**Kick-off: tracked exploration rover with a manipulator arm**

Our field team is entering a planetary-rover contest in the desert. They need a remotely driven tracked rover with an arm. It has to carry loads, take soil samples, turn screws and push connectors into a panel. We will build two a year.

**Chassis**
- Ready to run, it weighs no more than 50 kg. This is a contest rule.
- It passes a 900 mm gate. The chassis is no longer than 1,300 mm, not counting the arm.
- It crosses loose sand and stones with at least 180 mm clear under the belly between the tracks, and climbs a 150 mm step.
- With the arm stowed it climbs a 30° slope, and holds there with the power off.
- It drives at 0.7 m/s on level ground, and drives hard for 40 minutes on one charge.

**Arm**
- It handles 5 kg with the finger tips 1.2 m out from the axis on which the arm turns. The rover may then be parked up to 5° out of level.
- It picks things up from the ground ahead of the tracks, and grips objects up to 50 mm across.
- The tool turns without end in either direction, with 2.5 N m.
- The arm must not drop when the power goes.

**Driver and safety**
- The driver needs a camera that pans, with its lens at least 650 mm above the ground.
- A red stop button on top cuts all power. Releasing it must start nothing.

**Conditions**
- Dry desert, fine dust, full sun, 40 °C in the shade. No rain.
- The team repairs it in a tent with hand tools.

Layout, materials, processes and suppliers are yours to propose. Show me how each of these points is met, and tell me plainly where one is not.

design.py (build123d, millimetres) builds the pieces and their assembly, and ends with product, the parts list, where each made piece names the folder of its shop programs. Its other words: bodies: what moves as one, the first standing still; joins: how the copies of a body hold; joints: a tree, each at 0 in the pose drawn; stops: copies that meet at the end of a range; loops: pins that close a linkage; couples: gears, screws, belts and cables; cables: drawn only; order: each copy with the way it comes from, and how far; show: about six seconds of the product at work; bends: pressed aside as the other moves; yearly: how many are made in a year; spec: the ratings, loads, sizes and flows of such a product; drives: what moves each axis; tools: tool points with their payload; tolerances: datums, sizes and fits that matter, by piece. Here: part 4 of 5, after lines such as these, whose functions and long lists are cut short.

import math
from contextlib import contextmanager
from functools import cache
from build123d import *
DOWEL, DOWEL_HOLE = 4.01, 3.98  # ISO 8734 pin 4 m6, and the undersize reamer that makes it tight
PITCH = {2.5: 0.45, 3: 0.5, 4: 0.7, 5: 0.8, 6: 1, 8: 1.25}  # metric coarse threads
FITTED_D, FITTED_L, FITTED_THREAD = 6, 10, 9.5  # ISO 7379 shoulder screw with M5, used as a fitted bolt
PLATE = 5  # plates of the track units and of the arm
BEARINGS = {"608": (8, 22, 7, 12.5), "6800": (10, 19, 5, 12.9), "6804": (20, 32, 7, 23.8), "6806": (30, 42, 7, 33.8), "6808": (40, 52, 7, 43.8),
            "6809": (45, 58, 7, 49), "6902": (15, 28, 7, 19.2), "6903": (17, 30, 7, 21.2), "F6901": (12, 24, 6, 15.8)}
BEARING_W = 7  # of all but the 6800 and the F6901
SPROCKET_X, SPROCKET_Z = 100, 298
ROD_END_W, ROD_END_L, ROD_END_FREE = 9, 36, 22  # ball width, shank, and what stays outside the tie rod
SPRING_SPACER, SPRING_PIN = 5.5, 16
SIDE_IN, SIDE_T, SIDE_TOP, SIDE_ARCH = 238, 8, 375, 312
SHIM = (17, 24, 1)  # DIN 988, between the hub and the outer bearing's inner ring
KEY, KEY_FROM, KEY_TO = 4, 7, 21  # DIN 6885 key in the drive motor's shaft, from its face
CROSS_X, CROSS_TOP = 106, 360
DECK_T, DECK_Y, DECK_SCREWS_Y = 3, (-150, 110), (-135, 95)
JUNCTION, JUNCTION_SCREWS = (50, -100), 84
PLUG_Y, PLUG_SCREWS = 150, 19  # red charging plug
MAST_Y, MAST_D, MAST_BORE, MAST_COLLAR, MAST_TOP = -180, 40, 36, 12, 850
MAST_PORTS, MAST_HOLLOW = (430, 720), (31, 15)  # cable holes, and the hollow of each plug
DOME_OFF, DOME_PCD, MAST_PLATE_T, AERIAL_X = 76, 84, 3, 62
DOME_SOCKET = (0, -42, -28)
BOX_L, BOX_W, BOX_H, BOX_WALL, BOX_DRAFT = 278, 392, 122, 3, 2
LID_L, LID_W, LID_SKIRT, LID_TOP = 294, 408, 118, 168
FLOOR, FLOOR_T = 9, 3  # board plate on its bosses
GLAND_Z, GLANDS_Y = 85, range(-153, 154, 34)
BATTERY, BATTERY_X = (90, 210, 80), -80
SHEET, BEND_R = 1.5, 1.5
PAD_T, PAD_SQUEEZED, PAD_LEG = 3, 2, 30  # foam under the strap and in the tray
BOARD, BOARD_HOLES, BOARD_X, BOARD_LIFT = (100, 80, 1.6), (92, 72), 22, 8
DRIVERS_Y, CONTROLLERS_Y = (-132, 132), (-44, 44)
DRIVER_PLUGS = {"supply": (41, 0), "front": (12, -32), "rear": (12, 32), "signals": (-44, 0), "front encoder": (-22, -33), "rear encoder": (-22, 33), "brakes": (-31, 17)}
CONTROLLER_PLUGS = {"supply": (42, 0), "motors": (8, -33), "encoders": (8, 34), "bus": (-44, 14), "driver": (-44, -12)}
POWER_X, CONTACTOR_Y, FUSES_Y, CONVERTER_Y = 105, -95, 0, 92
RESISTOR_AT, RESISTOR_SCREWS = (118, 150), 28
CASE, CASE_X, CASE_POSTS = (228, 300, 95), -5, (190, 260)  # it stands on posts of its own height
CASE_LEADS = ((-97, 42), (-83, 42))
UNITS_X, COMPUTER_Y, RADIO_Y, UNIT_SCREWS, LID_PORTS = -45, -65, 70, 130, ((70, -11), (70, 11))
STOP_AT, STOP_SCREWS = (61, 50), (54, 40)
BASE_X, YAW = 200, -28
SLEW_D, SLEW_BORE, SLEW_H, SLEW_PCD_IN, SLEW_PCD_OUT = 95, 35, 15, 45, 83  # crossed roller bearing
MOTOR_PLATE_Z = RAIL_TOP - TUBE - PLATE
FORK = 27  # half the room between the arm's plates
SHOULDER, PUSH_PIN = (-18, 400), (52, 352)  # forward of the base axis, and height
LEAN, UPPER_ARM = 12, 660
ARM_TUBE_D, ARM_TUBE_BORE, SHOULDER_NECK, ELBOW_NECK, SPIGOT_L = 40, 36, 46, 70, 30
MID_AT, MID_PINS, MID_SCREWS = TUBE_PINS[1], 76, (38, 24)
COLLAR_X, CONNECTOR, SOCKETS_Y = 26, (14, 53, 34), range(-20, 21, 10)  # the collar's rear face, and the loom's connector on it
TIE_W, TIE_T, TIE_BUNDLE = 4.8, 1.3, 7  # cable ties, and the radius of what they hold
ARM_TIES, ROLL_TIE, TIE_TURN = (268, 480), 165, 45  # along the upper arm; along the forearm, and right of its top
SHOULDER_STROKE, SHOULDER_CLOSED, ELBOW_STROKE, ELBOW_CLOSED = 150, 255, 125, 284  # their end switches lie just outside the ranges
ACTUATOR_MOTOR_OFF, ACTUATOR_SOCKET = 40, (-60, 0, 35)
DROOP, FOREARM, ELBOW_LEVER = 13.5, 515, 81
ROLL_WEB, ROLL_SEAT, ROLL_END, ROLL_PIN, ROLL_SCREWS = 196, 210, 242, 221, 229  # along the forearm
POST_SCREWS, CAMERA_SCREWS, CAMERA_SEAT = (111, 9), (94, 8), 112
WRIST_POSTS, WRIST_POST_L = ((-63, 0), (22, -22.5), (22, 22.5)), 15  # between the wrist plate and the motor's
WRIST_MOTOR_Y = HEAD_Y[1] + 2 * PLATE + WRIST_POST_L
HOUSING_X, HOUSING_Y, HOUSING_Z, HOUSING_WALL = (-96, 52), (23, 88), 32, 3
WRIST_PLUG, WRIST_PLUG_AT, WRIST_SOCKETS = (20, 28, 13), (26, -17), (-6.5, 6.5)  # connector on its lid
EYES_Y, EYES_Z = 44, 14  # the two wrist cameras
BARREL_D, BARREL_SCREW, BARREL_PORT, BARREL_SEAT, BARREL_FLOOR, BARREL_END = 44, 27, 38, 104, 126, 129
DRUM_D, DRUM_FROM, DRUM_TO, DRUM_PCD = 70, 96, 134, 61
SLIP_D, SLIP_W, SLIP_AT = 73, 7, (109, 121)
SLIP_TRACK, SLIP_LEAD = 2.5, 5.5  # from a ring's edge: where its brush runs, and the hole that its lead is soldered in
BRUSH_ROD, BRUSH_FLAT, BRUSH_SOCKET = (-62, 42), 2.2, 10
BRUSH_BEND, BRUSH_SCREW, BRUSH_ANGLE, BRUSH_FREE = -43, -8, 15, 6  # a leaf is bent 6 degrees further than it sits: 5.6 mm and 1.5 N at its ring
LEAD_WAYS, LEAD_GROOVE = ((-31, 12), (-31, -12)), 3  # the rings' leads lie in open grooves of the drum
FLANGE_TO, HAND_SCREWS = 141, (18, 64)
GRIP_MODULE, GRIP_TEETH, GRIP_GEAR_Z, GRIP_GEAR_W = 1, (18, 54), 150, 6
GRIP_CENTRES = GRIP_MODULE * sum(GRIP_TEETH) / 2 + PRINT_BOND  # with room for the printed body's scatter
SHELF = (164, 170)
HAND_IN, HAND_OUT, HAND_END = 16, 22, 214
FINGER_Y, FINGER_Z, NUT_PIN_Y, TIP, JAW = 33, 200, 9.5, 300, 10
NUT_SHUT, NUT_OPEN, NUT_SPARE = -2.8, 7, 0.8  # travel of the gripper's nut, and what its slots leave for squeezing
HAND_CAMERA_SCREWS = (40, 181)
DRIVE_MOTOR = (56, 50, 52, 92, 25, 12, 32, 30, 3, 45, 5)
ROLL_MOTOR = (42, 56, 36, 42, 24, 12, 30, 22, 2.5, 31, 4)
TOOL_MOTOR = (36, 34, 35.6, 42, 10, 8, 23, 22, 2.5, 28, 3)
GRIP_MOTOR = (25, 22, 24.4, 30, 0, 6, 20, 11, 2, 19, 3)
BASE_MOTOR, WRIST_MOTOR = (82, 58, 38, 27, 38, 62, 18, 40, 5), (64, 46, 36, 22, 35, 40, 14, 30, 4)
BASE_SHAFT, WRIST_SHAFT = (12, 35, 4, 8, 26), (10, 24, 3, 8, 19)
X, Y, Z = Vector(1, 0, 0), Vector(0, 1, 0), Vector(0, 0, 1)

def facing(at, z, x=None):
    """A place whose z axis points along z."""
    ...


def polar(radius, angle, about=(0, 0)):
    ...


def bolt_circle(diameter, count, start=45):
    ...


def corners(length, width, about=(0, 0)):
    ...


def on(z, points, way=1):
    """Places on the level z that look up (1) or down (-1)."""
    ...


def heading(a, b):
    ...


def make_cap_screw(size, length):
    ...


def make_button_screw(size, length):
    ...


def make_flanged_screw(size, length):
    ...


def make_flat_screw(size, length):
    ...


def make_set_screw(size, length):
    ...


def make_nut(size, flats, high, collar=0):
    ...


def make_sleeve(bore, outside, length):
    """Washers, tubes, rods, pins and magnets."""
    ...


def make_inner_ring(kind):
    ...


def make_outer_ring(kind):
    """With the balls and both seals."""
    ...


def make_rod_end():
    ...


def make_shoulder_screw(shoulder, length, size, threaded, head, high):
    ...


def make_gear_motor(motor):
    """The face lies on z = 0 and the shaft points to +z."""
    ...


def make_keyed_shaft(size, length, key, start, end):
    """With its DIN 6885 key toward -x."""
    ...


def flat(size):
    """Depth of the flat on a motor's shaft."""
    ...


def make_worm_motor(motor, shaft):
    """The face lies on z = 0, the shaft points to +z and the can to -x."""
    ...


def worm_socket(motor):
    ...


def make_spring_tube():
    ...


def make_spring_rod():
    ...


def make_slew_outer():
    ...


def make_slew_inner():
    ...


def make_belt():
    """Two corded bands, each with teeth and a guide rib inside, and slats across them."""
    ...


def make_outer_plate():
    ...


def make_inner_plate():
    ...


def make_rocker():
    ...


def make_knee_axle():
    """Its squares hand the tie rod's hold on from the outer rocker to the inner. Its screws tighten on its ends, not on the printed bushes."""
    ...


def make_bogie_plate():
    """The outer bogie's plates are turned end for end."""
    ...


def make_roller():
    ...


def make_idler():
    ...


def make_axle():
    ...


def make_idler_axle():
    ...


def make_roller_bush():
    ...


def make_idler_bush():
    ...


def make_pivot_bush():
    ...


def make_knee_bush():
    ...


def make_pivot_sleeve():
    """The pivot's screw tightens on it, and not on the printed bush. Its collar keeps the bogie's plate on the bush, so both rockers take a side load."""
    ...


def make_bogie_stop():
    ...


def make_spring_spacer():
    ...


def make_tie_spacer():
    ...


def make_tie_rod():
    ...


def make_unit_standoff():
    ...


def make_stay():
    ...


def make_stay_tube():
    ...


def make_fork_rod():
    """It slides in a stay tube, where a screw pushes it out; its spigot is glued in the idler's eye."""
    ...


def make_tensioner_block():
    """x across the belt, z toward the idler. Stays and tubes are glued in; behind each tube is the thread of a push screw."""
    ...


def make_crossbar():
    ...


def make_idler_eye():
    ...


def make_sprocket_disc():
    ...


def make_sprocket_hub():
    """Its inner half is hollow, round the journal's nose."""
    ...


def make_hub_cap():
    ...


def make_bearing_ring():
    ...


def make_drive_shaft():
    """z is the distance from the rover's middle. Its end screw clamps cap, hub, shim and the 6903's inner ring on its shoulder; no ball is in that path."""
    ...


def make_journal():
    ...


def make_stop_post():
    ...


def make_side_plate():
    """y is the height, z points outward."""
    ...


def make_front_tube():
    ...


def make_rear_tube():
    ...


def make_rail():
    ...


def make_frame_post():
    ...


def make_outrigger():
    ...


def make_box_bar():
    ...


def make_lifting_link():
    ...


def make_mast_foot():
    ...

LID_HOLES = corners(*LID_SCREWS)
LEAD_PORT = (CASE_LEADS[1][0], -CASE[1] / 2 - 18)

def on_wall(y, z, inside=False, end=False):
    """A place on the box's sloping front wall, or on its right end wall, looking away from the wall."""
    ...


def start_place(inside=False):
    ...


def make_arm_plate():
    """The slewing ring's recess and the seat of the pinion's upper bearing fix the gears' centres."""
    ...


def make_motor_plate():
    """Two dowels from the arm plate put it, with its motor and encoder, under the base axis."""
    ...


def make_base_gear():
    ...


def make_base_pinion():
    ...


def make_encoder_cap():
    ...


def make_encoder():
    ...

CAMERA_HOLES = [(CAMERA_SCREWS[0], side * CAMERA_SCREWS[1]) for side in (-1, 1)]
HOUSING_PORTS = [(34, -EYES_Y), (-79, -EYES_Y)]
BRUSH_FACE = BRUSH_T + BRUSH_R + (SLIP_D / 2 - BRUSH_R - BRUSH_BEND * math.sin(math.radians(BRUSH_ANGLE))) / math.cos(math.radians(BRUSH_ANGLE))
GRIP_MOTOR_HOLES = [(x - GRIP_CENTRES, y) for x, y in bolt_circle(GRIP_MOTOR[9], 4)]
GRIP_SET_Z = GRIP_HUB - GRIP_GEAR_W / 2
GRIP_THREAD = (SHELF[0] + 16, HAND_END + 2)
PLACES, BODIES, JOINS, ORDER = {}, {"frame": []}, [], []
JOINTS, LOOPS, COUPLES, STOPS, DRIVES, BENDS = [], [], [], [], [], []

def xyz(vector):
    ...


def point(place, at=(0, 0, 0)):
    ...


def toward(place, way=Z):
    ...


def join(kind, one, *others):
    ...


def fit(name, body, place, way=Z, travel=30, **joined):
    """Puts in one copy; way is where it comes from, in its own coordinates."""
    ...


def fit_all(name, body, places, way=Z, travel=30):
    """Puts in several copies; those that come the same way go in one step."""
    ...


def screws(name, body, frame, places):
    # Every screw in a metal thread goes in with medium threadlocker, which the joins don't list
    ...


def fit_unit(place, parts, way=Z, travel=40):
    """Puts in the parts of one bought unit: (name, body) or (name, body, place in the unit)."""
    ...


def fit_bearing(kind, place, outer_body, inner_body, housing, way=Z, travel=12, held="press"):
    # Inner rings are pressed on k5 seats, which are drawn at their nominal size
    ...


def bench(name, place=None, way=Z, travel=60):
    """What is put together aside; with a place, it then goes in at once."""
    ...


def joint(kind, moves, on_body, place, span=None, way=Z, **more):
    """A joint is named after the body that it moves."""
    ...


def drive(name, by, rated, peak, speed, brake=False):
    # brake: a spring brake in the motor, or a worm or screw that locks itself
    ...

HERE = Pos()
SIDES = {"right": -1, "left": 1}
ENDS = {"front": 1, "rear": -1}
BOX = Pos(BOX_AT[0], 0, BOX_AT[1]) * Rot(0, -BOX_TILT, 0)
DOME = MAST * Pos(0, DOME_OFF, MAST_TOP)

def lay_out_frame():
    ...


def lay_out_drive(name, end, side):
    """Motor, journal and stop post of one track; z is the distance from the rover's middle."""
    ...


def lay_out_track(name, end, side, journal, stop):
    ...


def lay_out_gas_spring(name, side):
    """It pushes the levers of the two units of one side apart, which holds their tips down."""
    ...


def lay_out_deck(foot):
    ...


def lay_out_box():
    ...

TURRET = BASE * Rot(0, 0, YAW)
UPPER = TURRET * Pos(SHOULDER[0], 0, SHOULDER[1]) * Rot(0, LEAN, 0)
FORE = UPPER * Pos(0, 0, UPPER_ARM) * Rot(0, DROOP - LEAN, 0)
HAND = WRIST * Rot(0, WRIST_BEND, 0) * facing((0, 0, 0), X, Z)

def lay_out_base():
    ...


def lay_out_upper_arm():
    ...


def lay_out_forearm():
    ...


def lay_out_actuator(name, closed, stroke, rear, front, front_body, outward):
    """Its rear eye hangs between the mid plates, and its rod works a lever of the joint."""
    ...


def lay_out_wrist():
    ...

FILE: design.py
def lay_out_tool_roll(housing):
    down = lambda z: HAND * Pos(0, 0, z)
    with bench("barrel", HAND):
        barrel = fit("Barrel", "wrist", HAND)
        motor = fit_unit(down(BARREL_FLOOR), [("Tool motor", "wrist"), ("Tool motor shaft", "tool roll")], -Z, 130)
        with bench("drum", HAND, travel=40):
            drum = fit("Drum", "tool roll", HAND)
            rings = [fit("Slip ring", "tool roll", down(z) * Rot(0, 0, heading((0, 0), (x - 2, y))), press=drum) for z, (x, y) in zip(SLIP_AT, LEAD_WAYS)]
            join("press", barrel, *[fit_bearing("6808", down(z), "tool roll", "wrist", drum, way, 20) for z, way in ((BARREL_SEAT, -Z), (BARREL_END - BEARING_W, Z))])
        fit("Retainer", "wrist", HAND)
        screws("Countersunk screw M3x12", "wrist", HAND, on(BARREL_END + 3, bolt_circle(TOOL_MOTOR[9], 4)))
        flange = fit("Tool flange", "tool roll", HAND)
        join("glue", flange, *fit_all("Lead bush", "tool roll", [HAND * at for at in on(DRUM_TO, LEAD_WAYS)], travel=10))
        screws("Countersunk screw M3x14", "tool roll", HAND, on(FLANGE_TO, bolt_circle(DRUM_PCD, 4)))
        fit("Set screw M5x6", "tool roll", HAND * facing((TOOL_MOTOR[5] / 2 - flat(TOOL_MOTOR[5]) + 6, 0, FLANGE_TO + 4), X), travel=35)
    screws("Button screw M4x10", "wrist", HAND, [facing((side * BARREL_D / 2, 0, BARREL_SCREW), X * side) for side in (-1, 1)])
    rod = fit("Brush rod", "wrist", HAND * Pos(BRUSH_ROD[0], -BRUSH_ROD[1], 0), glue=housing)
    fit("Brush holder", "wrist", HAND, glue=rod)
    for ring, z in zip(rings, SLIP_AT):
        leaf = HAND * facing((BRUSH_BEND, -BRUSH_FACE, z + SLIP_TRACK), Y, X)
        BENDS.append([fit("Brush", "wrist", leaf, -Z, 20), ring])
        screws("Tapping screw 2.9x9.5", "wrist", leaf, on(0, [(BRUSH_SCREW, 0)], -1))
    joint("hinge", "tool roll", "wrist", down(BARREL_END))
    drive("tool roll", motor, 3, 5, 180)


def lay_out_gripper():
    down = lambda z, x=0: HAND * Pos(x, 0, z)
    pinion_at = down(0, -GRIP_CENTRES) * Rot(0, 0, 180 + 180 / GRIP_TEETH[0])
    set_screw = facing((6.5, 0, GRIP_SET_Z), X)
    with bench("gripper", HAND):
        body = fit("Hand body", "tool roll", HAND)
        ring = fit_bearing("608", down(SHELF[0]), "tool roll", "gripper", body, -Z, 35, "glue")
        screw = fit("Grip screw", "gripper", HAND, -Z, 80, press=ring)
        motor = fit_unit(down(SHELF[1], -GRIP_CENTRES) * Rot(180, 0, 0), [("Grip motor", "tool roll"), ("Grip motor shaft", "grip pinion", Rot(0, 0, -180 - 180 / GRIP_TEETH[0]))], -Z)
        screws("Countersunk screw M3x10", "tool roll", HAND, on(SHELF[0], GRIP_MOTOR_HOLES, -1))
        pinion = fit("Grip pinion", "grip pinion", pinion_at, -Z)
        fit("Set screw M3x4", "grip pinion", pinion_at * set_screw, travel=10)
        gear = fit("Grip gear", "gripper", HAND, -Z)
        fit("Set screw M3x4", "gripper", HAND * set_screw, travel=30)
    screws("Cap screw M4x35", "tool roll", HAND, on(SHELF[1], corners(*HAND_SCREWS)))
    nut = fit("Grip nut", "grip nut", down(FINGER_Z))
    for name, side in SIDES.items():
        finger, turned = f"{name} finger", HAND * Rot(0, 0, 90 * (1 + side))
        label = fit("Finger", finger, turned, Y, 40)
        fit("Finger sleeve", finger, turned, travel=40, glue=label)
        fit("Cap screw M4x50", "tool roll", turned * facing((side * HAND_OUT, FINGER_Y, FINGER_Z), X * side), travel=53)
        fit("Lock nut M4", "tool roll", turned * facing((-side * HAND_OUT, FINGER_Y, FINGER_Z), X * -side), travel=10)
        fit("Pin 4x40", "grip nut", turned * facing((-20, NUT_PIN_Y, FINGER_Z), X), Z * -side, 50, press=nut)
        joint("hinge", finger, "tool roll", turned * Pos(0, FINGER_Y, FINGER_Z), way=-X)
        LOOPS.append({"between": [finger, "grip nut"], "type": "slot", "at": point(turned, (0, NUT_PIN_Y, FINGER_Z)), "axis": toward(turned, X), "along": toward(turned, Y)})
    fit("Hand camera", "tool roll", HAND, X)
    screws("Tapping screw 2.9x9.5", "tool roll", HAND, [facing((HAND_OUT + 3.5, side * HAND_CAMERA_SCREWS[0] / 2, HAND_CAMERA_SCREWS[1]), X) for side in (-1, 1)])
    joint("hinge", "gripper", "tool roll", down(SHELF[0]), [travel * 360 / PITCH[8] for travel in (NUT_SHUT, NUT_OPEN)], -Z)
    joint("hinge", "grip pinion", "tool roll", pinion_at, way=-Z)
    joint("slide", "grip nut", "tool roll", down(FINGER_Z), (NUT_SHUT, NUT_OPEN))
    COUPLES.append({"follows": "grip nut", "drive": "gripper", "ratio": PITCH[8] / 360, "between": [nut, screw]})
    COUPLES.append({"follows": "grip pinion", "drive": "gripper", "ratio": -GRIP_TEETH[1] / GRIP_TEETH[0], "between": [pinion, gear]})
    drive("gripper", motor, 0.55, 1.1, 360, True)  # at the screw: 100 N between the fingers


MAST_FOOT = lay_out_frame()
for side_name, side_way in SIDES.items():
    for end_name, end_way in ENDS.items():
        track = f"{end_name} {side_name}", end_way, side_way
        lay_out_track(*track, *lay_out_drive(*track))
    lay_out_gas_spring(side_name, side_way)
lay_out_base()
lay_out_deck(MAST_FOOT)
lay_out_box()
lay_out_upper_arm()
lay_out_forearm()
# Torques at the shortest lever of each range: 48 mm at the shoulder, 45 at the elbow
drive("shoulder", lay_out_actuator("Shoulder", SHOULDER_CLOSED, SHOULDER_STROKE, UPPER * Pos(MID_PINS, 0, MID_AT), TURRET * Pos(PUSH_PIN[0], 0, PUSH_PIN[1]), "base", 1), 120, 138, 5, True)
drive("elbow", lay_out_actuator("Elbow", ELBOW_CLOSED, ELBOW_STROKE, UPPER * Pos(-MID_PINS, 0, MID_AT), FORE * Pos(-ELBOW_LEVER, 0, 0), "elbow", -1), 67, 100, 5, True)
lay_out_tool_roll(lay_out_wrist())
lay_out_gripper()


# ================================================================ what the pieces are
ALU, BARE, STEEL = "aluminium 6061-T6", "aluminium", "stainless steel 303"
YELLOW, ORANGE, WHITE, BLACK, CARBON = "#dccf45 plastic", "#f2581f plastic", "#eeeeea plastic", "#1b1b1d plastic", "#2e3034 plastic"
BOX_GREY = "#cfd2d0 plastic"
STANDARDS = {"Cap screw": "ISO4762", "Button screw": "ISO7380", "Black screw": "ISO7380", "Countersunk screw": "ISO10642", "Set screw": "ISO4026", "Tapping screw": "TAPPING",
             "Nut": "ISO4032", "Thin nut": "ISO4035", "Lock nut": "ISO10511", "Washer": "ISO7089"}
PIECES = {}


def made(material, finish, *names, **more):
    PIECES.update({name: {"folder": name.lower().replace(" ", "_"), "material": material, "finish": finish, **more} for name in names})


def bought(title, material, **parts):
    """parts: name = (finish, grams) or (finish, grams, threads); an underscore in a name stands for a space."""
    for name, (finish, grams, *threads) in parts.items():
        PIECES[name.replace("_", " ")] = {"bought": title, "material": material, "finish": finish, "grams": grams, **({"threads": threads[0]} if threads else {})}


def thread(size, start, end, points=((0, 0),), male=False, pitch=None):
    return [{"male": male, "d": size, "pitch": pitch or PITCH[size], "from": [x, y, start], "to": [x, y, end]} for x, y in points]


def face_threads(motor):
    return thread(motor[10], 0, -2.2 * motor[10], bolt_circle(motor[9], 4))


made(ALU, BARE, "Side plate", "Front tube", "Rear tube", "Frame post", "Rail", "Outrigger", "Box bar", "Deck", "Board plate", "Mast foot", "Mast cap", "Mast plate",
     "Journal", "Stop post", "Inner plate", "Outer plate", "Rocker", "Knee axle", "Spring spacer", "Bogie plate", "Bogie stop", "Pivot sleeve", "Bearing ring", "Sprocket hub", "Sprocket disc", "Tie rod", "Tie spacer", "Unit standoff",
     "Tensioner block", "Stay", "Stay tube", "Crossbar", "Idler eye", "Arm plate", "Motor plate", "Turntable", "Shoulder cheek", "Shoulder end", "Elbow end", "Mid collar", "Mid plate",
     "Pin spacer", "Elbow plate", "Root block", "Roll housing", "Roll spacer", "Roll spindle", "Ferrule", "Wrist bracket", "Wrist head", "Wrist plate", "Wrist motor plate", "Barrel", "Retainer", "Tool flange")
made("aluminium 7075-T6", BARE, "Axle", "Idler axle", "Fork rod", "Drive shaft", "Hub cap", "Base gear", "Wrist gear", "Grip gear")
made("aluminium 7075-T6", "black anodised aluminium", "Wrist shaft")
made("aluminium 5052-H32", BARE, "Battery strap", "Battery tray")
made("aluminium 5052-H32", "#8b949b paint", "Upper case")
made(STEEL, "stainless steel", "Pivot shaft")
made("alloy steel 42CrMo4", "blackened steel", "Actuator pin")  # from bar that is sold quenched and tempered
made(STEEL, "stainless steel", "Grip screw", threads=thread(8, GRIP_THREAD[1], GRIP_THREAD[0], male=True))
made("steel C45", "blackened steel", "Base pinion", "Wrist pinion")
made("brass C260", "brass", "Lifting link")
made("brass C360", "brass", "Slip ring", "Brush rod", "Grip pinion")
made("brass C360", "brass", "Grip nut", threads=thread(8, 6, -6))
made("phosphor bronze", "bronze", "Brush", flexible=True)
made("phenolic laminate", BLACK, "Drum")  # it shrinks in the cold no more than its brass rings
made("PETG", YELLOW, "Roller", "Idler", "Roller bush", "Idler bush", "Pivot bush", "Knee bush", "Encoder cap", "Board carrier")
made("PETG", ORANGE, "Camera post", "Wrist housing", "Wrist lid")
made("PA12", WHITE, "Hand body", "Finger", "Brush holder")
made("FR4", "green", "Track driver", "Controller")
# The holes of the fitted bolts and of the base's two dowels are reamed through both pieces, clamped together; each set is marked and stays together
REAMED_TOGETHER = [["Inner plate", "Tensioner block"], ["Outer plate", "Tensioner block"], ["Shoulder cheek", "Turntable"], ["Motor plate", "Arm plate"]]

for name in PLACES:
    kind, _, size = name.rpartition(" ")
    if kind in STANDARDS and size[0] in "M24":
        PIECES[name] = {"bought": f"{STANDARDS[kind]} {size}", "finish": "blackened steel" if kind == "Black screw" else "stainless steel"}
for kind in ("608", "6800", "6804", "6902", "6903"):
    PIECES.update({f"Bearing {kind} {ring}": {"bought": f"BEARING {kind}"} for ring in ("outer", "inner")})
for kind, grams in (("6806", 25), ("6808", 33), ("6809", 40), ("F6901", 12)):
    title = "sealed ball bearing {} 2RS, {} x {} x {}".format(kind, *BEARINGS[kind])
    bought(title, "bearing steel", **{f"Bearing {kind} outer": ("black rubber" if kind == "6809" else "ground steel", 0.65 * grams), f"Bearing {kind} inner": ("ground steel", 0.35 * grams)})
bought("disc magnet 6 x 3, NdFeB N35, nickel plated, magnetised across its diameter", "neodymium", Magnet=("chrome", 0.6))  # its field turns with the shaft
PIECES["E-clip"] = {"bought": "DIN6799 8"}
bought("retaining ring DIN 471 for a 30 mm shaft", "spring steel", Circlip=("blackened spring steel", 3.2))
PIECES["Circlip"]["flexible"] = True
bought("large or penny washer ISO7093 M5, 15 x 1, zinc steel", "mild steel", Large_washer_M5=("zinc steel", 1.2))
bought("large or penny washer ISO7093 M8, 24 x 2, zinc steel", "mild steel", Large_washer_M8=("zinc steel", 6.2))
bought("shoulder screw ISO 7379 8 x 16, M6, class 12.9", "alloy steel", Shoulder_screw=("zinc steel", 13, thread(6, 0, -11, male=True)))
bought("shoulder screw 6 x 10, M5, 12.9", "alloy steel", Fitted_bolt=("zinc steel", 5.5, thread(5, 0, -FITTED_THREAD, male=True)))
bought("flanged button screw ISO 7380-2 M5 x 12, A2", "stainless steel", Axle_screw_M5x12=("stainless steel", 3, thread(5, 0, -12, male=True)))
bought("shim ring 17 x 24 x 1, steel, DIN 988", "steel", Shim_ring=("ground steel", 1.8))
for length in (28, 40, 50):
    bought(f"hardened dowel pin 4 m6 x {length}, steel, ISO 8734", "hardened steel, 60 HRC", **{f"Pin 4x{length}": ("ground steel", round(0.1 * length, 1))})
bought("nylon spacer 3.2 x 5, 7 long", "pa6", Lead_bush=(WHITE, 0.1))
bought("flanged composite bush 12 x 14 x 7, steel backed with PTFE lining", "steel", Shoulder_bush=("ground steel", 3.2))
bought("hexagon standoff M4 x 15, 7 across flats, aluminium", "aluminium", Wrist_post=(BARE, 1.3, thread(4, 0, WRIST_POST_L)))
bought("cable tie 4.8 x 200, nylon, 220 N", "pa6", Arm_tie=(WHITE, 1.3))
bought("cable tie 4.8 x 250, nylon, 220 N", "pa6", Forearm_tie=(WHITE, 1.6))
bought("self-adhesive foam strip 50 x 3, 275 long", "foam", Battery_pad=("black foam", 5))
bought("slim rod end with M6 stud, 6 mm ball bore, 18 mm head", "steel", Rod_end=("zinc steel", 18, thread(6, -12, -ROD_END_L, male=True)))
bought("self-adhesive foam sheet 150 x 3, 155 long", "foam", Tray_liner=("black foam", 8))
bought("self-adhesive closed-cell foam seal 8 x 2, 1050 long", "foam", Case_gasket=("black foam", 2))
bought("bead of grey silicone sealant", "silicone", Corner_seal=("#8b949b rubber", 0.4))
bought("sealed momentary push button for a 19 mm hole, one NO contact, 10 A", "stainless steel", Start_bezel=("stainless steel", 21.6, thread(19, 0, -16, male=True, pitch=1)),
       Start_button=("stainless steel", 3.6))
bought("panel nut M19 x 1, 22 across flats", "brass", Start_nut=("chrome", 4.2, thread(19, 0, 3, pitch=1)))
bought("aluminium-housed wirewound resistor 4.7 ohm 10 W", "aluminium", Resistor=("#c9a23c paint", 8))
bought("hinged stub aerial 2.4 GHz, 2 dBi, with bulkhead coaxial socket", "abs", Aerial=(WHITE, 12, thread(6, 0, 10, male=True, pitch=0.75)))
bought("panel nut M6 x 0.75, 8 across flats", "brass", Aerial_nut=("brass", 0.5, thread(6, 0, 2, pitch=0.75)))
bought("hexagon standoff M4 x 95, 8 across flats, aluminium", "aluminium", Case_post=(BARE, 14, thread(4, 0, 8.8) + thread(4, CASE[2], CASE[2] - 8.8)))
bought("black nylon cable gland M16, for cable to 10 mm", "pa6", Cable_gland=(BLACK, 6, thread(16, 0, -9, male=True, pitch=1.5)))  # with an insert that has a hole for each of its cables
bought("rubber grommet for an 8 mm hole, 8 x 5, 1.5 mm panel", "rubber", Case_grommet=("black rubber", 0.5))
bought("rubber grommet, blind, for a 12 mm hole, 12 x 8, 1.5 mm panel", "rubber", Lid_grommet=("black rubber", 1))
for name in ("Case grommet", "Lid grommet", "Arm tie", "Forearm tie"):
    PIECES[name]["flexible"] = True
bought("pressure vent plug M16 x 1.5, nylon, IP68", "pa6", Vent_plug=(BLACK, 3, thread(16, 0, -9, male=True, pitch=1.5)))
bought("locknut M16 x 1.5, nylon", "pa6", Gland_nut=(BLACK, 1.3, thread(16, 0, 5, pitch=1.5)))
bought("panel nut M12 x 1, 15 across flats", "brass", Camera_nut=("brass", 2, thread(12, 0, 3, pitch=1)))
bought("track belt T20, 100 wide, endless, 1460 long, 73 slats, two guide ribs, polyurethane on aramid cords", "rubber", Belt=("#69728a rubber", 1710))
PIECES["Belt"]["flexible"] = True
bought("gas spring with eyes 8/18, stroke 80, length 245, 400 N", "stainless steel", Gas_spring_tube=("chrome", 98), Gas_spring_rod=("chrome", 68))
bought("bolted crossed roller bearing 35 x 95 x 15, static 22.3 kN", "bearing steel", Slewing_ring_outer=("ground steel", 371),
       Slewing_ring_inner=("ground steel", 249, thread(4, SLEW_H, 0, bolt_circle(SLEW_PCD_IN, 8))))
bought("planetary gear motor 52 mm with spring brake (24 V 6 W, 0.4 N m) and encoder, 24 V 5 A, 26:1, 136 rpm, 4.5 N m, 29 N m at stall, keyed shaft", "steel",
       Drive_motor=("#3a3b3e paint", 1520, face_threads(DRIVE_MOTOR)), Drive_motor_shaft=("ground steel", 40))
bought("four-stage planetary gear motor 42 mm with spring brake (24 V 4 W) and multi-turn absolute encoder (SSI), 24 V 1.5 A, 5 rpm, 18 N m, 25 N m for short times", "steel",
       Roll_motor=("#8e2424 paint", 660, face_threads(ROLL_MOTOR)), Roll_motor_shaft=("ground steel", 35))
bought("planetary gear motor 36 mm with multi-turn absolute encoder (SSI), 24 V 1 A, 30 rpm, 3 N m", "steel", Tool_motor=("zinc steel", 330, face_threads(TOOL_MOTOR)), Tool_motor_shaft=("ground steel", 13))
bought("planetary gear motor 25 mm, 24 V 0.5 A, 180 rpm, 0.2 N m, 0.4 N m at stall", "steel", Grip_motor=("#e6e6e2 paint", 105, face_threads(GRIP_MOTOR)), Grip_motor_shaft=("ground steel", 6))
bought("self-locking worm gear motor 82 x 58, 24 V 1.8 A, 3.5 rpm, 13 N m, 16 N m for short times, keyed shaft", "zinc and steel",
       Base_motor=("zinc steel", 720, thread(5, 0, -10, corners(BASE_MOTOR[7], BASE_MOTOR[7]))), Base_motor_shaft=("ground steel", 40))
bought("self-locking worm gear motor 64 x 46, 24 V 1.5 A, 8.5 rpm, 7 N m, 8.5 N m for short times, keyed shaft", "zinc and steel",
       Wrist_motor=("zinc steel", 370, thread(4, 0, -8, corners(WRIST_MOTOR[7], WRIST_MOTOR[7]))), Wrist_motor_shaft=("ground steel", 20))
bought(f"electric linear actuator 24 V 2.5 A, 2500 N, 6 mm/s, stroke {SHOULDER_STROKE}, {SHOULDER_CLOSED} closed", "aluminium and zinc", Shoulder_actuator=("#a9adb0 paint", 980), Shoulder_actuator_rod=("chrome", 240))
bought(f"electric linear actuator 24 V 1.5 A, 1500 N, 6 mm/s, stroke {ELBOW_STROKE}, {ELBOW_CLOSED} closed", "aluminium and zinc", Elbow_actuator=("#a9adb0 paint", 830), Elbow_actuator_rod=("chrome", 260))
bought("carbon fibre tube 40 x 36, 544 long, with three cross holes", "carbon fibre", Arm_tube=(CARBON, 200))  # sold plain, and drilled in one jig
bought("carbon fibre tube 40 x 36, 466 long, with two cable holes", "carbon fibre", Mast=("#44474c plastic", 172))  # sold plain, and drilled by hand
bought("carbon fibre tube 12 x 8, 236 long", "carbon fibre", Forearm_rod=(CARBON, 23))
bought("enclosure 408 x 294 x 168 with lid, ABS, IP65, drilled", "abs", Box=(BOX_GREY, 1030, thread(4, BOX_H, BOX_H - 16, LID_HOLES)), Box_lid=(BOX_GREY, 720))  # sold plain, with a foam seal in its lid, and drilled by hand
bought("lithium-polymer pack 25.9 V 20 Ah with protection board and thermistor", "lithium cells", Battery=("#2a4f9b plastic", 3100))
bought("dc contactor 100 A, coil 24 V", "pa6", Contactor=(BLACK, 190))
bought("fuse block with 80 A main fuse, two 50 A fuses and 6 blade fuses", "pa6", Fuse_block=(BLACK, 150))
bought("dc-dc converter 24 V to 12 V, 8 A, with a switch-on delay of one second", "aluminium", Converter=(BARE, 110))
bought("fanless computer with CAN and inertial unit, cooled through its base, 12 V 25 W", "aluminium", Computer=(BLACK, 520))
bought("radio link 2.4 GHz with network switch, cooled through its base, 12 V 8 W", "aluminium", Radio=(BARE, 180))
bought("junction box with 12 terminals", "abs", Junction_box=(WHITE, 60))
bought("loom connector block with ten keyed sockets", "pa6", Loom_connector=(BLACK, 30))
bought("panel connector block with two keyed sockets", "pa6", Wrist_connector=(BLACK, 8))
bought("battery plug, two poles, 50 A", "pc", Charging_plug=("#c62f3c plastic", 30))
bought("emergency stop button in a 70 mm yellow and black box, latching, 2 NC, 10 A", "abs", Stop_base=(BLACK, 60, thread(4, 0, 9, corners(*STOP_SCREWS))), Stop_lid=("#e9d61e plastic", 40), Stop_collar=(BLACK, 14), Stop_button=("#d2302c plastic", 14))
bought("pan and tilt network camera, 12 V 5 W", "abs", Dome_camera=(WHITE, 300, thread(3, 0, -8, bolt_circle(DOME_PCD, 4))))
bought("box camera, 12 V 2 W", "aluminium", Arm_camera=(BARE, 70, thread(4, CAMERA_SEAT, CAMERA_SEAT + 8, CAMERA_HOLES)))
bought("bullet camera 23 mm, 12 V 1 W", "aluminium", Wrist_camera=(BLACK, 25, thread(12, 0, -9, male=True, pitch=1)))
bought("wireless inspection camera with its own cell", "abs", Hand_camera=(WHITE, 35))
bought("absolute magnetic encoder module 14 bit, 20 mm, 5 V, PWM output", "FR4", Encoder=("green plastic", 2))
bought("rubber grip sleeve 38 x 12", "rubber", Finger_sleeve=("black rubber", 3))


# ================================================================ wiring
# Supply rails
#   25.9 V, 80 A fuse: battery (with its protection board and thermistor) - main fuse - contactor - fuse block. The red plug charges the pack through a 15 A fuse.
#   25.9 V, 50 A to each track driver; 25.9 V, 10 A to each controller; 25.9 V, 5 A to the converter.
#   12 V, 8 A from the converter: computer, radio and cameras.  5 V and 3.3 V from each controller: encoders and logic.
# Start and stop
#   Start: battery - 5 A fuse - second contact of the stop button - start button - 4.7 ohm - fuse block. That charges the boards' capacitors at 6 A at most.
#     The converter switches on a second later, so its load never hangs on the resistor.
#   Hold: fuse block - 5 A fuse - first contact of the stop button - contactor's coil and the four track brakes. The contactor closes once the rail
#     is charged, and then holds itself. The stop button drops it and the brakes at once; releasing the button starts nothing.
# Drivers and inputs
#   Track motors (5 A rated): two BTN8982 half bridges each, on the track driver of their side; the controller reads their current and limits it to 24 A.
#     A switch on the driver lets the two spring brakes off while the bridges are enabled. Motor, brake and encoder share one cable through a gland.
#   Right controller, DRV8874 bridges with current limit and read-back: base motor (2.2 A), shoulder actuator (3.3 A), elbow actuator (2.2 A), and
#     grip motor through the slip rings, which it stops at 0.5 A on the work and at full opening. It reads the absolute encoders of base, shoulder and elbow.
#   Left controller: roll motor, roll brake, wrist motor, tool motor. It reads the wrist's absolute encoder, and those in the roll and tool motors (SSI).
#   The base's motor and encoder hang on the deck's junction box; all else of the arm on two black looms and their connector at the mid collar.
#   Two white leads go on to the wrist's connector: one for its motors, one for its encoders and cameras. Their loop in front of the wrist pays out for roll and wrist.
#   CAN joins computer and controllers; each controller gives PWM to one track driver. Base, shoulder, elbow, wrist and gripper lock themselves, by worm or screw.
#   The computer feeds and reads the arm's cameras through the loom. The dome camera hangs on the radio's network switch, and the aerial on its coaxial lead.
# All solder, on the boards and at the slip rings, is SAC305: tin, silver and copper.
CABLES = []
RED_LEAD, BLACK_LEAD, WHITE_LEAD, BLUE_LEAD = "#c8282d rubber", "black rubber", "#ececec rubber", "#35509e rubber"


def run(body, frame, *points):
    """Points of a cable's way on one body; a fourth entry gives its direction there."""
    return [(body, Vector(point(frame, at[:3])), toward(frame, at[3]) if len(at) > 3 else None) for at in points]


def cable(size, finish, *runs):
    way = [station for each in runs for station in each]
    heads = [(b[1] - a[1]).normalized() for a, b in zip(way, way[1:])]
    CABLES.append({"d": size, "finish": finish, "through": [[body, xyz(at), given or xyz((come + go).normalized())]
                                                            for (body, at, given), come, go in zip(way, [heads[0], *heads], [*heads, heads[-1]])]})


def boxed(*points):
    return run("frame", BOX, *points)


def plug(y, at, way=1):
    """Up out of a board's plug (1), or down into it (-1)."""
    return boxed((BOARD_X + at[0], y + at[1], FLOOR + FLOOR_T + BOARD_LIFT + BOARD[2], Z * way))


def socket(y, high, way=1, along=0):
    """Out of (1) or into (-1) the socket of the contactor, the fuse block or the converter."""
    return boxed((POWER_X - 19, y + along, FLOOR + FLOOR_T + high / 2, X * -way))


def gland(number, way=1, aside=0):
    return run("frame", BOX * on_wall(GLANDS_Y[number], GLAND_Z), *[(aside, 0, z, Z * way) for z in (-12, 26)[::way]])


def port(number, side, way=1):
    """Up through the lid into the upper case (1), or down out of it (-1)."""
    x, y = LID_PORTS[number]
    return boxed(*[(x + 2 * side, y, LID_TOP + z, Z * way) for z in (-12, 6)[::way]])


def unit_socket(y, along, way=1):
    """Out of (1) or into (-1) the socket of the computer or the radio."""
    mouth, drop = (47, 25) if y == COMPUTER_Y else (-32, 14)
    return boxed((UNITS_X + along, y + mouth, LID_TOP + CASE[2] - drop, Y * math.copysign(1, mouth) * way))


def wire_box():
    pack, pack_top, roof = BATTERY_X + BATTERY[0] / 2 - 7, FLOOR + FLOOR_T + SHEET + PAD_SQUEEZED + BATTERY[2], LID_TOP + SHEET + CASE[2]
    for y, lead in ((-10, RED_LEAD), (10, BLACK_LEAD)):
        cable(6, lead, boxed((pack, y, pack_top, Z), (pack + 30, y, pack_top + 24, X), (42, y, 60, -Z)), socket(FUSES_Y, 34, -1, y / 2))
    for along in (-5, 5):
        cable(5, RED_LEAD, socket(FUSES_Y, 34, 1, -14 + along / 2), boxed((62, -54 - along, 42, -Y)), socket(CONTACTOR_Y, 52, -1, along))
    for y in DRIVERS_Y + CONTROLLERS_Y:
        side, far = math.copysign(1, y), abs(y) > 100
        cable(7 if far else 4, RED_LEAD, socket(FUSES_Y, 34, 1, side * (16 if far else 10)), boxed((52, y / 2, 72 if far else 52, Y * side)), plug(y, (DRIVER_PLUGS if far else CONTROLLER_PLUGS)["supply"], -1))
    cable(4, RED_LEAD, socket(FUSES_Y, 34, 1, 18), boxed((68, 55, 36, Y)), socket(CONVERTER_Y, 22, -1, -6))
    for driver, controller in zip(DRIVERS_Y, CONTROLLERS_Y):
        cable(3, BLUE_LEAD, plug(controller, CONTROLLER_PLUGS["driver"]), boxed((-22, (driver + controller) / 2, 58)), plug(driver, DRIVER_PLUGS["signals"], -1))
        cable(2, RED_LEAD, socket(CONTACTOR_Y, 52, 1, -8), boxed((45, CONTACTOR_Y, 52), (5, 0.6 * driver - 20, 76)), plug(driver, DRIVER_PLUGS["brakes"], -1))
    cable(3, BLUE_LEAD, plug(CONTROLLERS_Y[0], CONTROLLER_PLUGS["bus"]), boxed((-16, 14, 66, Y)), plug(CONTROLLERS_Y[1], CONTROLLER_PLUGS["bus"], -1))
    cable(4, BLUE_LEAD, plug(CONTROLLERS_Y[1], CONTROLLER_PLUGS["bus"]), boxed((10, 30, 115)), port(0, 1), boxed((25, 8, LID_TOP + 55, -X)), unit_socket(COMPUTER_Y, 12, -1))
    cable(4, RED_LEAD, socket(CONVERTER_Y, 22), boxed((62, 80, 60, Z)), port(1, -1), boxed((25, 12, LID_TOP + 66, -X)), unit_socket(RADIO_Y, 8, -1))
    cable(4, BLUE_LEAD, unit_socket(COMPUTER_Y, 0), unit_socket(RADIO_Y, 0, -1))
    for k, (x, z) in enumerate(CASE_LEADS):  # the computer's 12 V comes up outside the case
        level, down = LID_TOP + SHEET + z, (LEAD_PORT[0] + 4 * (k - 0.5), LEAD_PORT[1])
        cable(4, RED_LEAD, socket(CONVERTER_Y, 22, 1, 5 + 3 * k), boxed((50, 70, 90), (-20, -120, 125 + 5 * k), (*down, LID_TOP - 10, Z), (*down, LID_TOP + 12, Z), (x, -CASE[1] / 2, level, Y),
                                                                        (x + 8 - 4 * k, -128, level - 7), (UNITS_X - 22 + 8 * k, -20, level - 14, Y), (UNITS_X - 22 + 8 * k, 12, level + 8, Z)),
              unit_socket(COMPUTER_Y, 8 * k - 22, -1))
    entry, tags = roof + 18, lambda x, way: run("frame", BOX * start_place(), (x, 0, -36, Z * way))
    back = lambda k: boxed((195, GLANDS_Y[6] + 4 * k, 135, -Z)) + gland(6, -1, 3 * k)
    hold = boxed((*STOP_AT, entry + 4, X), (STOP_AT[0] + 36, STOP_AT[1], entry, X), (135, 50, entry - 20), (160, 50, 185)) + back(-1)
    start = boxed((*STOP_AT, entry + 4, -X), (STOP_AT[0] - 36, STOP_AT[1], entry, -X), (-5, 20, entry - 8, -Y), (45, -12, roof + 4, X), (122, 20, roof - 2), (160, 44, 190)) + back(1)
    cable(3, RED_LEAD, hold, boxed((90, 0, 92), (58, -70, 66)), socket(CONTACTOR_Y, 52, -1, -8))  # each contact's two cores lie in one sheath, and part in the box
    cable(2, RED_LEAD, hold, boxed((85, 20, 88), (58, -3, 60)), socket(FUSES_Y, 34, -1, -2))
    cable(3, BLACK_LEAD, start, boxed((88, 28, 90), (58, 5, 62)), socket(FUSES_Y, 34, -1))
    cable(2, BLACK_LEAD, start, boxed((90, 75, 88), (72, 125, 84)), tags(-4, 1))
    resistor = lambda along, way: boxed((RESISTOR_AT[0] - 5, RESISTOR_AT[1] + along, FLOOR + FLOOR_T + 7, X * -way))
    cable(2, RED_LEAD, tags(4, -1), boxed((70, 140, 66), (88, 152, 30)), resistor(2, -1))
    cable(2, RED_LEAD, resistor(-2, 1), boxed((90, 138, 30), (76, 110, 48), (72, 40, 44)), socket(FUSES_Y, 34, -1, 13))


def wire_chassis():
    fixed = lambda *points: run("frame", HERE, *points)
    tail = SIDE_IN - sum(DRIVE_MOTOR[k] for k in (1, 3)) - DRIVE_MOTOR[4] / 2
    for side, driver, (rear, front) in zip((-1, 1), DRIVERS_Y, ((0, 1), (9, 8))):
        motor = lambda end: fixed((end * SPROCKET_X, side * tail, SPROCKET_Z - 34, Z), (end * SPROCKET_X, side * tail, SPROCKET_Z - 19, Z))
        ways = {"rear": boxed((70, (driver + 32 + GLANDS_Y[rear]) / 2, 76)) + gland(rear) + fixed((-165, side * 135, 375), (-160, side * 100, 285, -Z), (-128, side * 88, 240, X)) + motor(-1),
                "front": boxed((70, (driver - 32 + GLANDS_Y[front]) / 2, 80)) + gland(front) + fixed((-180, side * 120, 370), (-170, side * 122, 290), (-115, side * 122, 250, X), (70, side * 90, 238, X)) + motor(1)}
        for name, way in ways.items():  # the cores of encoder and brake lie in the motor's sheath, and leave it above the board
            cable(7, BLACK_LEAD, plug(driver, DRIVER_PLUGS[name]), way)
            cable(3, BLUE_LEAD, plug(driver, DRIVER_PLUGS[f"{name} encoder"]), boxed((25, driver + DRIVER_PLUGS[name][1], 68, X)), way)
    near, lower, upper = MAST_Y + MAST_D / 2, *MAST_PORTS
    mast = lambda k: gland(2, 1, 2 * k) + run("frame", Pos(2 * k, 0, 0), (-150, -85, 425), (-CROSS_X, near + 25, lower, -Y), (-CROSS_X, near - 4, lower, -Y), (-CROSS_X, MAST_Y - 2, lower + 24, Z),
                                              (-CROSS_X, MAST_Y - 2, upper - 24, Z), (-CROSS_X, near - 4, upper, Y), (-CROSS_X, near + 14, upper + 22, Z))
    dome = mast(-1) + run("frame", DOME, (*DOME_SOCKET[:2], -60, Z), (*DOME_SOCKET, Z))
    cable(4, BLUE_LEAD, unit_socket(RADIO_Y, 16), boxed((25, 16, LID_TOP + 58, X)), port(1, 1, -1), boxed((84, -56, 98)), dome)  # the camera's supply joins its network cores in one sheath
    cable(2, BLACK_LEAD, socket(CONVERTER_Y, 22, 1, -2), boxed((55, 40, 84), (85, -70, 86)), dome)
    cable(3, BLACK_LEAD, unit_socket(RADIO_Y, 24), boxed((30, 22, LID_TOP + 50, X)), port(1, 0, -1), boxed((80, -60, 104)), mast(1),
          run("frame", DOME, (26, -52, -70), (48, -50, -8, Z), (54, -32, 22), (AERIAL_X, -6, 26), (AERIAL_X, 0, 7, -Z)))
    cable(7, RED_LEAD, socket(FUSES_Y, 34, 1, 3), boxed((48, 25, 62), (85, 76, 85)), gland(7), fixed((-182, 108, 398), (-165, PLUG_Y - 12, CROSS_TOP + 14), (-CROSS_X - 28, PLUG_Y - 8, CROSS_TOP + 8, X), (-CROSS_X - 10, PLUG_Y - 8, CROSS_TOP + 8, X)))
    mouth = lambda x, way: fixed((JUNCTION[0] + x, JUNCTION[1] - 20, CROSS_TOP + DECK_T + 11, Y * -way))
    deck = boxed((62, 8, 78)) + gland(5) + fixed((-150, 4, 396), (-70, -80, 372), (-10, -140, 372), (20, -148, 373, X)) + mouth(-10, -1)
    cable(6, BLUE_LEAD, plug(CONTROLLERS_Y[0], CONTROLLER_PLUGS["encoders"]), deck)
    cable(3, RED_LEAD, plug(CONTROLLERS_Y[0], CONTROLLER_PLUGS["motors"]), boxed((32, -50, 84, Y)), deck)  # the base motor's cores lie in the same sheath
    cable(4, RED_LEAD, mouth(2, 1), fixed((52, -146, 372), (50, -168, 345, -Z), (38, -115, 268)), run("frame", PLACES["Base motor"][0], (*worm_socket(BASE_MOTOR), Y)))
    cable(3, BLUE_LEAD, mouth(12, 1), fixed((62, -146, 372), (60, -168, 345, -Z), (55, -130, 255), (150, -50, 220), (BASE_X, 0, MOTOR_PLATE_Z - 24, Z), (BASE_X, 0, MOTOR_PLATE_Z - 5, Z)))

def wire_arm():
    upper, fore, hand = (lambda *points, body=body, frame=frame: run(body, frame, *points) for body, frame in (("shoulder", UPPER), ("elbow", FORE), ("wrist", HAND)))
    back, reach, bundle = -COLLAR_X - CONNECTOR[0] / 2, CONNECTOR[2] / 2 - 3, ARM_TUBE_D / 2 + TIE_BUNDLE
    below, above = lambda k, way=-1: upper((back, SOCKETS_Y[k], MID_AT - reach, Z * way)), lambda k: upper((back, SOCKETS_Y[k], MID_AT + reach, Z))
    for y, k in zip(CONTROLLERS_Y, (-1, 1)):  # two looms, tied together, lie in a loose bight on the deck, which the arm draws out as it turns and leans
        loom = (boxed((62, (y - 33 + GLANDS_Y[3 + (k > 0)]) / 2, 76)) + gland(3 + (k > 0))
                + run("frame", Pos(0, 3 * k, 3 * k), (-150, -62, 400), (-90, -128, 380), (-48, -90, 384), (-62, 0, 376), (-20, 56, 376), (20, 5, 378), (32, -62, 406), (90, -50, 465))
                + upper((-52, -14 + 3 * k, 160), (-bundle, 3.2 * k + 0.5, ARM_TIES[0], Z)) + below(2 + (k > 0), 1))
        cable(7 if k < 0 else 5, BLACK_LEAD, plug(y, CONTROLLER_PLUGS["motors"]), loom)
        if k < 0:  # the encoders' cores lie in the thicker sheath, and the cameras' supply and video in the thinner
            cable(3, BLUE_LEAD, plug(CONTROLLERS_Y[1], CONTROLLER_PLUGS["encoders"]), boxed((30, 45, 92, -Y), (36, -30, 90, -Y)), loom)
            cable(3, BLUE_LEAD, plug(y, CONTROLLER_PLUGS["encoders"]), boxed((32, -34, 74, -Y)), loom)
        else:
            cable(3, BLUE_LEAD, unit_socket(COMPUTER_Y, 22), boxed((25, 2, LID_TOP + 48, X)), port(0, -1, -1), boxed((72, -8, 100)), loom[1:])
    actuator = lambda name, *points: run(f"{name.lower()} actuator", PLACES[f"{name} actuator"][0], *points, (*ACTUATOR_SOCKET, X))
    cable(4, WHITE_LEAD, below(4), upper((-48, 16, 284), (-100, 2, 283), (-146, 0, 312)), actuator("Elbow", (-80, 0, 22)))
    cable(4, WHITE_LEAD, below(1), upper((-30, -24, 288), (5, -38, 283, X), (65, -44, 287, X)), actuator("Shoulder", (-62, -34, 35, -X), (-80, -14, 35, Y)))
    cable(3, BLACK_LEAD, below(0), upper((-45, -24, 270), (-60, -24, 215), (-52, -30, 130), (-66, -45, 50)), run("base", TURRET * Pos(SHOULDER[0], 0, SHOULDER[1]), (-30, -66, -8), (0, -52, 0, Y), (0, -FORK - PLATE - 5, 0, Y)))
    climb = lambda k: above(k) + upper((back + 1, 10 + 5 * k, MID_AT + 85), (*polar(4, 72 * k + 200, polar(bundle, 120)), ARM_TIES[1], Z), (-16 + 5 * k, 36, 570), (-30 + 5 * k, 62, UPPER_ARM - 10))
    cable(3, BLACK_LEAD, climb(0)[:-1], upper((-18, 60, UPPER_ARM - 32)), fore((0, 52, 0, -Y), (0, FORK + PLATE + 5, 0, -Y)))
    cable(4, RED_LEAD, climb(1), fore((10, 48, 42), (34, 6, 38), (44, 0, 10), (ROLL_WEB - sum(ROLL_MOTOR[k] for k in (1, 3, 4)) + 3, 0, 0, X)))
    cable(3, BLACK_LEAD, climb(2), fore((15, 42, 55), (45, 10, 105), (CAMERA_SCREWS[0] - 6, 0, CAMERA_SEAT + 12, X)))
    (plug_x, plug_z), lid = WRIST_PLUG_AT, HOUSING_Y[1] + HOUSING_WALL
    for k, z in enumerate(WRIST_SOCKETS):  # from the forearm's tie they hang free, to a loop before the wrist
        up, right = polar(26 + TIE_BUNDLE, TIE_TURN + 8 * k - 4)
        cable(4, WHITE_LEAD, climb(3 + k), fore((5, 36, 44 + 5 * k), (40, -5, 52 - 6 * k), (85, -21 - 4 * k, 39), (130, -21 - 4 * k, 36), (ROLL_TIE, -right, up, X), (229, -16 - 4 * k, 35)),
              run("forearm roll", FORE, (303, -10, 48 - 10 * k), (365, -4, 33 + 5 * k), (432, 2 - 5 * k, 36)),
              hand((-15, 4 * k - 6, -46), (45, 4 * k - 14, -40), (88 + 4 * k, -48, -36), (90 + 4 * k, -88, z + plug_z - 5), (66, -lid - WRIST_PLUG[2] / 2, plug_z + z, -X),
                   (plug_x + WRIST_PLUG[0] / 2 - 3, -lid - WRIST_PLUG[2] / 2, plug_z + z, -X)))
    tails = lambda x: hand((plug_x + x, -lid, -24, Y), (plug_x + x, -78, -24, Y))
    (front, y), (rear, far), eye = *HOUSING_PORTS, HOUSING_X[1] - 9
    cable(2, RED_LEAD, tails(6), run("wrist", PLACES["Wrist motor"][0], (*worm_socket(WRIST_MOTOR), Y)))
    cable(2, BLACK_LEAD, tails(0), hand((30, -58, -22), (31, -50, -10), (24, 2 - WRIST_MOTOR_Y, 0, -X), (10, 2 - WRIST_MOTOR_Y, 0, -X)))
    cable(2, BLACK_LEAD, tails(3), hand((34, -56, -22), (eye, -EYES_Y, -EYES_Z, X)))
    cable(2, BLACK_LEAD, hand((eye, -EYES_Y, -EYES_Z, -X), (eye - 8, -EYES_Y + 4, 0, Z), (eye, -EYES_Y, EYES_Z, X)))
    cable(3, BLACK_LEAD, tails(2), hand((32, -56, -23), (31, y, -4, Z), (front, y, HOUSING_Z - 6, Z), (front, y, HOUSING_Z + 3, Z), (16, y - 2, 52), (0, -40, BARREL_PORT + 2), (0, -27, BARREL_PORT, Y),
                                        (0, -10, BARREL_PORT - 2, Y), (0, 0, BARREL_PORT + 5)))
    for k, (z, (x, side), lead) in enumerate(zip(SLIP_AT, LEAD_WAYS, (RED_LEAD, BLACK_LEAD))):
        level, out, lane = z + SLIP_TRACK, math.copysign(1, side), -70 + 3 * k
        cable(2, lead, tails(-3 * k - 3), hand((5, lane, -26, -X), (-58, lane, -26, -X), (rear + 2 * k - 1, -58, -6), (rear + 2 * k - 1, far, HOUSING_Z - 8, Z), (rear + 2 * k - 1, far, HOUSING_Z + 4, Z), (-74, -54, 70),
                                               (-70 - 2 * k, -57, level - 12), (BRUSH_BEND + BRUSH_SCREW - 4, -BRUSH_FACE - 1, level, X)))
        cable(2, lead, run("tool roll", HAND, (x - 2, side, z + SLIP_LEAD), (x, side, z + SLIP_LEAD + 5, Z), (x, side, FLANGE_TO + 2, Z), (-35, 21 * out, 156), (-42, 22 * out, 185, Z), (-40, 16 * out, 228),
                           (-GRIP_CENTRES, 7 * out, 234, Y * -out), (-GRIP_CENTRES, 2 * out, SHELF[1] + GRIP_MOTOR[1] + GRIP_MOTOR[3] - 3, -Z)))


wire_box()
wire_chassis()
wire_arm()

AXES = ("base", "shoulder", "elbow", "forearm roll", "wrist", "tool roll", "gripper")
POSES = (((28, 20, -8, 0, -4, 0, 2000), 0, 1.3), ((28, 38, -2, 0, -28, 0, 2000), 0, 0.8), ((28, 38, -2, 0, -28, 0, 600), 0, 0.6), ((-30, -12, -18, 90, -60, 180, 600), 0, 1.8), ((0, 0, 0, 0, 0, 360, 0), 360, 1.5))
SHOW = [{"move": {**dict(zip(AXES, pose)), **{f"{end} {side} sprocket": turn for end in ENDS for side in SIDES}}, "seconds": seconds} for pose, turn, seconds in POSES]

if __name__ == "__main__":
    assembly = Compound(children=[
        *[place * make_side_plate() for place in PLACES["Side plate"]],  # Side plate
        PLACES["Front tube"][0] * make_front_tube(),  # Front tube-1
        PLACES["Rear tube"][0] * make_rear_tube(),  # Rear tube-1
        *[place * make_frame_post() for place in PLACES["Frame post"]],  # Frame post
        *[place * make_rail() for place in PLACES["Rail"]],  # Rail
        *[place * make_outrigger() for place in PLACES["Outrigger"]],  # Outrigger
        *[place * make_box_bar() for place in PLACES["Box bar"]],  # Box bar
        *[place * make_lifting_link() for place in PLACES["Lifting link"]],  # Lifting link
        *[place * make_button_screw(5, 12) for place in PLACES["Button screw M5x12"]],  # Button screw M5x12
        PLACES["Mast foot"][0] * make_mast_foot(),  # Mast foot-1
        PLACES["Large washer M8"][0] * make_sleeve(8.4, 24, 2),  # Large washer M8-1
        PLACES["Button screw M8x40"][0] * make_button_screw(8, 40),  # Button screw M8x40-1
        *[place * make_gear_motor(DRIVE_MOTOR) for place in PLACES["Drive motor"]],  # Drive motor
        *[place * make_keyed_shaft(*DRIVE_MOTOR[5:7], KEY, KEY_FROM, KEY_TO) for place in PLACES["Drive motor shaft"]],  # Drive motor shaft
        *[place * make_flat_screw(5, 16) for place in PLACES["Countersunk screw M5x16"]],  # Countersunk screw M5x16
        *[place * make_journal() for place in PLACES["Journal"]],  # Journal
        *[place * make_outer_ring("6804") for place in PLACES["Bearing 6804 outer"]],  # Bearing 6804 outer
        *[place * make_inner_ring("6804") for place in PLACES["Bearing 6804 inner"]],  # Bearing 6804 inner
        *[place * make_drive_shaft() for place in PLACES["Drive shaft"]],  # Drive shaft
        *[place * make_outer_ring("6903") for place in PLACES["Bearing 6903 outer"]],  # Bearing 6903 outer
        *[place * make_inner_ring("6903") for place in PLACES["Bearing 6903 inner"]],  # Bearing 6903 inner
        *[place * make_sleeve(*SHIM) for place in PLACES["Shim ring"]],  # Shim ring
        *[place * make_cap_screw(5, 14) for place in PLACES["Cap screw M5x14"]],  # Cap screw M5x14
        *[place * make_set_screw(5, 6) for place in PLACES["Set screw M5x6"]],  # Set screw M5x6
        *[place * make_stop_post() for place in PLACES["Stop post"]],  # Stop post
        *[place * make_cap_screw(8, 20) for place in PLACES["Cap screw M8x20"]],  # Cap screw M8x20
        *[place * make_roller() for place in PLACES["Roller"]],  # Roller
        *[place * make_outer_ring("608") for place in PLACES["Bearing 608 outer"]],  # Bearing 608 outer
        *[place * make_inner_ring("608") for place in PLACES["Bearing 608 inner"]],  # Bearing 608 inner
        *[place * make_axle() for place in PLACES["Axle"]],  # Axle
        *[place * make_bogie_plate() for place in PLACES["Bogie plate"]],  # Bogie plate
        *[place * make_roller_bush() for place in PLACES["Roller bush"]],  # Roller bush
        *[place * make_flanged_screw(5, 12) for place in PLACES["Axle screw M5x12"]],  # Axle screw M5x12
        *[place * make_idler() for place in PLACES["Idler"]],  # Idler
        *[place * make_idler_axle() for place in PLACES["Idler axle"]],  # Idler axle
        *[place * make_idler_eye() for place in PLACES["Idler eye"]],  # Idler eye
        *[place * make_idler_bush() for place in PLACES["Idler bush"]],  # Idler bush
        *[place * make_fork_rod() for place in PLACES["Fork rod"]],  # Fork rod
        *[place * make_tensioner_block() for place in PLACES["Tensioner block"]],  # Tensioner block
        *[place * make_stay() for place in PLACES["Stay"]],  # Stay
        *[place * make_stay_tube() for place in PLACES["Stay tube"]],  # Stay tube
        *[place * make_crossbar() for place in PLACES["Crossbar"]],  # Crossbar
        *[place * make_cap_screw(5, 16) for place in PLACES["Cap screw M5x16"]],  # Cap screw M5x16
        *[place * make_set_screw(6, 40) for place in PLACES["Set screw M6x40"]],  # Set screw M6x40
        *[place * make_nut(6, 10, 3) for place in PLACES["Thin nut M6"]],  # Thin nut M6
        *[place * make_set_screw(4, 6) for place in PLACES["Set screw M4x6"]],  # Set screw M4x6
        *[place * make_inner_plate() for place in PLACES["Inner plate"]],  # Inner plate
        *[place * make_bearing_ring() for place in PLACES["Bearing ring"]],  # Bearing ring
        *[place * make_button_screw(4, 10) for place in PLACES["Black screw M4x10"]],  # Black screw M4x10
        *[place * make_outer_ring("6809") for place in PLACES["Bearing 6809 outer"]],  # Bearing 6809 outer
        *[place * make_inner_ring("6809") for place in PLACES["Bearing 6809 inner"]],  # Bearing 6809 inner
        *[place * make_knee_bush() for place in PLACES["Knee bush"]],  # Knee bush
        *[place * make_rocker() for place in PLACES["Rocker"]],  # Rocker
        *[place * make_bogie_stop() for place in PLACES["Bogie stop"]],  # Bogie stop
        *[place * make_button_screw(5, 16) for place in PLACES["Button screw M5x16"]],  # Button screw M5x16
        *[place * make_knee_axle() for place in PLACES["Knee axle"]],  # Knee axle
        *[place * make_button_screw(8, 12) for place in PLACES["Button screw M8x12"]],  # Button screw M8x12
        *[place * make_pivot_sleeve() for place in PLACES["Pivot sleeve"]],  # Pivot sleeve
        *[place * make_pivot_bush() for place in PLACES["Pivot bush"]],  # Pivot bush
        *[place * make_nut(6, 10, 5.2, 7) for place in PLACES["Lock nut M6"]],  # Lock nut M6
        *[place * make_outer_plate() for place in PLACES["Outer plate"]],  # Outer plate
        *[place * make_tie_spacer() for place in PLACES["Tie spacer"]],  # Tie spacer
        *[place * make_sleeve(6.4, 12, 1.6) for place in PLACES["Washer M6"]],  # Washer M6
        *[place * make_tie_rod() for place in PLACES["Tie rod"]],  # Tie rod
        *[place * make_rod_end() for place in PLACES["Rod end"]],  # Rod end
        *[place * make_cap_screw(6, 45) for place in PLACES["Cap screw M6x45"]],  # Cap screw M6x45
        *[place * make_sprocket_hub() for place in PLACES["Sprocket hub"]],  # Sprocket hub
        *[place * make_sprocket_disc() for place in PLACES["Sprocket disc"]],  # Sprocket disc
        *[place * make_button_screw(4, 14) for place in PLACES["Button screw M4x14"]],  # Button screw M4x14
        *[place * make_unit_standoff() for place in PLACES["Unit standoff"]],  # Unit standoff
        *[place * make_cap_screw(6, 16) for place in PLACES["Cap screw M6x16"]],  # Cap screw M6x16
        *[place * make_cap_screw(6, 30) for place in PLACES["Cap screw M6x30"]],  # Cap screw M6x30
        *[place * make_shoulder_screw(FITTED_D, FITTED_L, 5, FITTED_THREAD, 10, 4.5) for place in PLACES["Fitted bolt"]],  # Fitted bolt
        *[place * make_belt() for place in PLACES["Belt"]],  # Belt
        *[place * make_hub_cap() for place in PLACES["Hub cap"]],  # Hub cap
        *[place * make_button_screw(4, 12) for place in PLACES["Black screw M4x12"]],  # Black screw M4x12
        *[place * make_sleeve(5.3, 15, 1) for place in PLACES["Large washer M5"]],  # Large washer M5
        *[place * make_spring_tube() for place in PLACES["Gas spring tube"]],  # Gas spring tube
        *[place * make_spring_rod() for place in PLACES["Gas spring rod"]],  # Gas spring rod
        *[place * make_spring_spacer() for place in PLACES["Spring spacer"]],  # Spring spacer
        *[place * make_shoulder_screw(8, SPRING_PIN, 6, 11, 13, 5.5) for place in PLACES["Shoulder screw"]],  # Shoulder screw
        *[place * make_nut(6, 10, 5.2) for place in PLACES["Nut M6"]],  # Nut M6
        PLACES["Arm plate"][0] * make_arm_plate(),  # Arm plate-1
        *[place * make_sleeve(0, DOWEL, 40) for place in PLACES["Pin 4x40"]],  # Pin 4x40
        *[place * make_outer_ring("F6901") for place in PLACES["Bearing F6901 outer"]],  # Bearing F6901 outer
        *[place * make_inner_ring("F6901") for place in PLACES["Bearing F6901 inner"]],  # Bearing F6901 inner
        PLACES["Slewing ring outer"][0] * make_slew_outer(),  # Slewing ring outer-1
        PLACES["Slewing ring inner"][0] * make_slew_inner(),  # Slewing ring inner-1
        *[place * make_cap_screw(4, 16) for place in PLACES["Cap screw M4x16"]],  # Cap screw M4x16
        PLACES["Base gear"][0] * make_base_gear(),  # Base gear-1
        *[place * make_cap_screw(4, 30) for place in PLACES["Cap screw M4x30"]],  # Cap screw M4x30
        *[place * make_sleeve(0, 6, 3) for place in PLACES["Magnet"]],  # Magnet
        PLACES["Motor plate"][0] * make_motor_plate(),  # Motor plate-1
        PLACES["Base motor"][0] * make_worm_motor(BASE_MOTOR, BASE_SHAFT[0]),  # Base motor-1
        PLACES["Base motor shaft"][0] * make_keyed_shaft(*BASE_SHAFT),  # Base motor shaft-1
        *[place * make_flat_screw(5, 12) for place in PLACES["Countersunk screw M5x12"]],  # Countersunk screw M5x12
        PLACES["Base pinion"][0] * make_base_pinion(),  # Base pinion-1
        *[place * make_encoder_cap() for place in PLACES["Encoder cap"]],  # Encoder cap
        *[place * make_encoder() for place in PLACES["Encoder"]],  # Encoder
        *[place * make_button_screw(3, 8) for place in PLACES["Button screw M3x8"]],  # Button screw M3x8
        *[place * make_cap_screw(5, 50) for place in PLACES["Cap screw M5x50"]],  # Cap screw M5x50
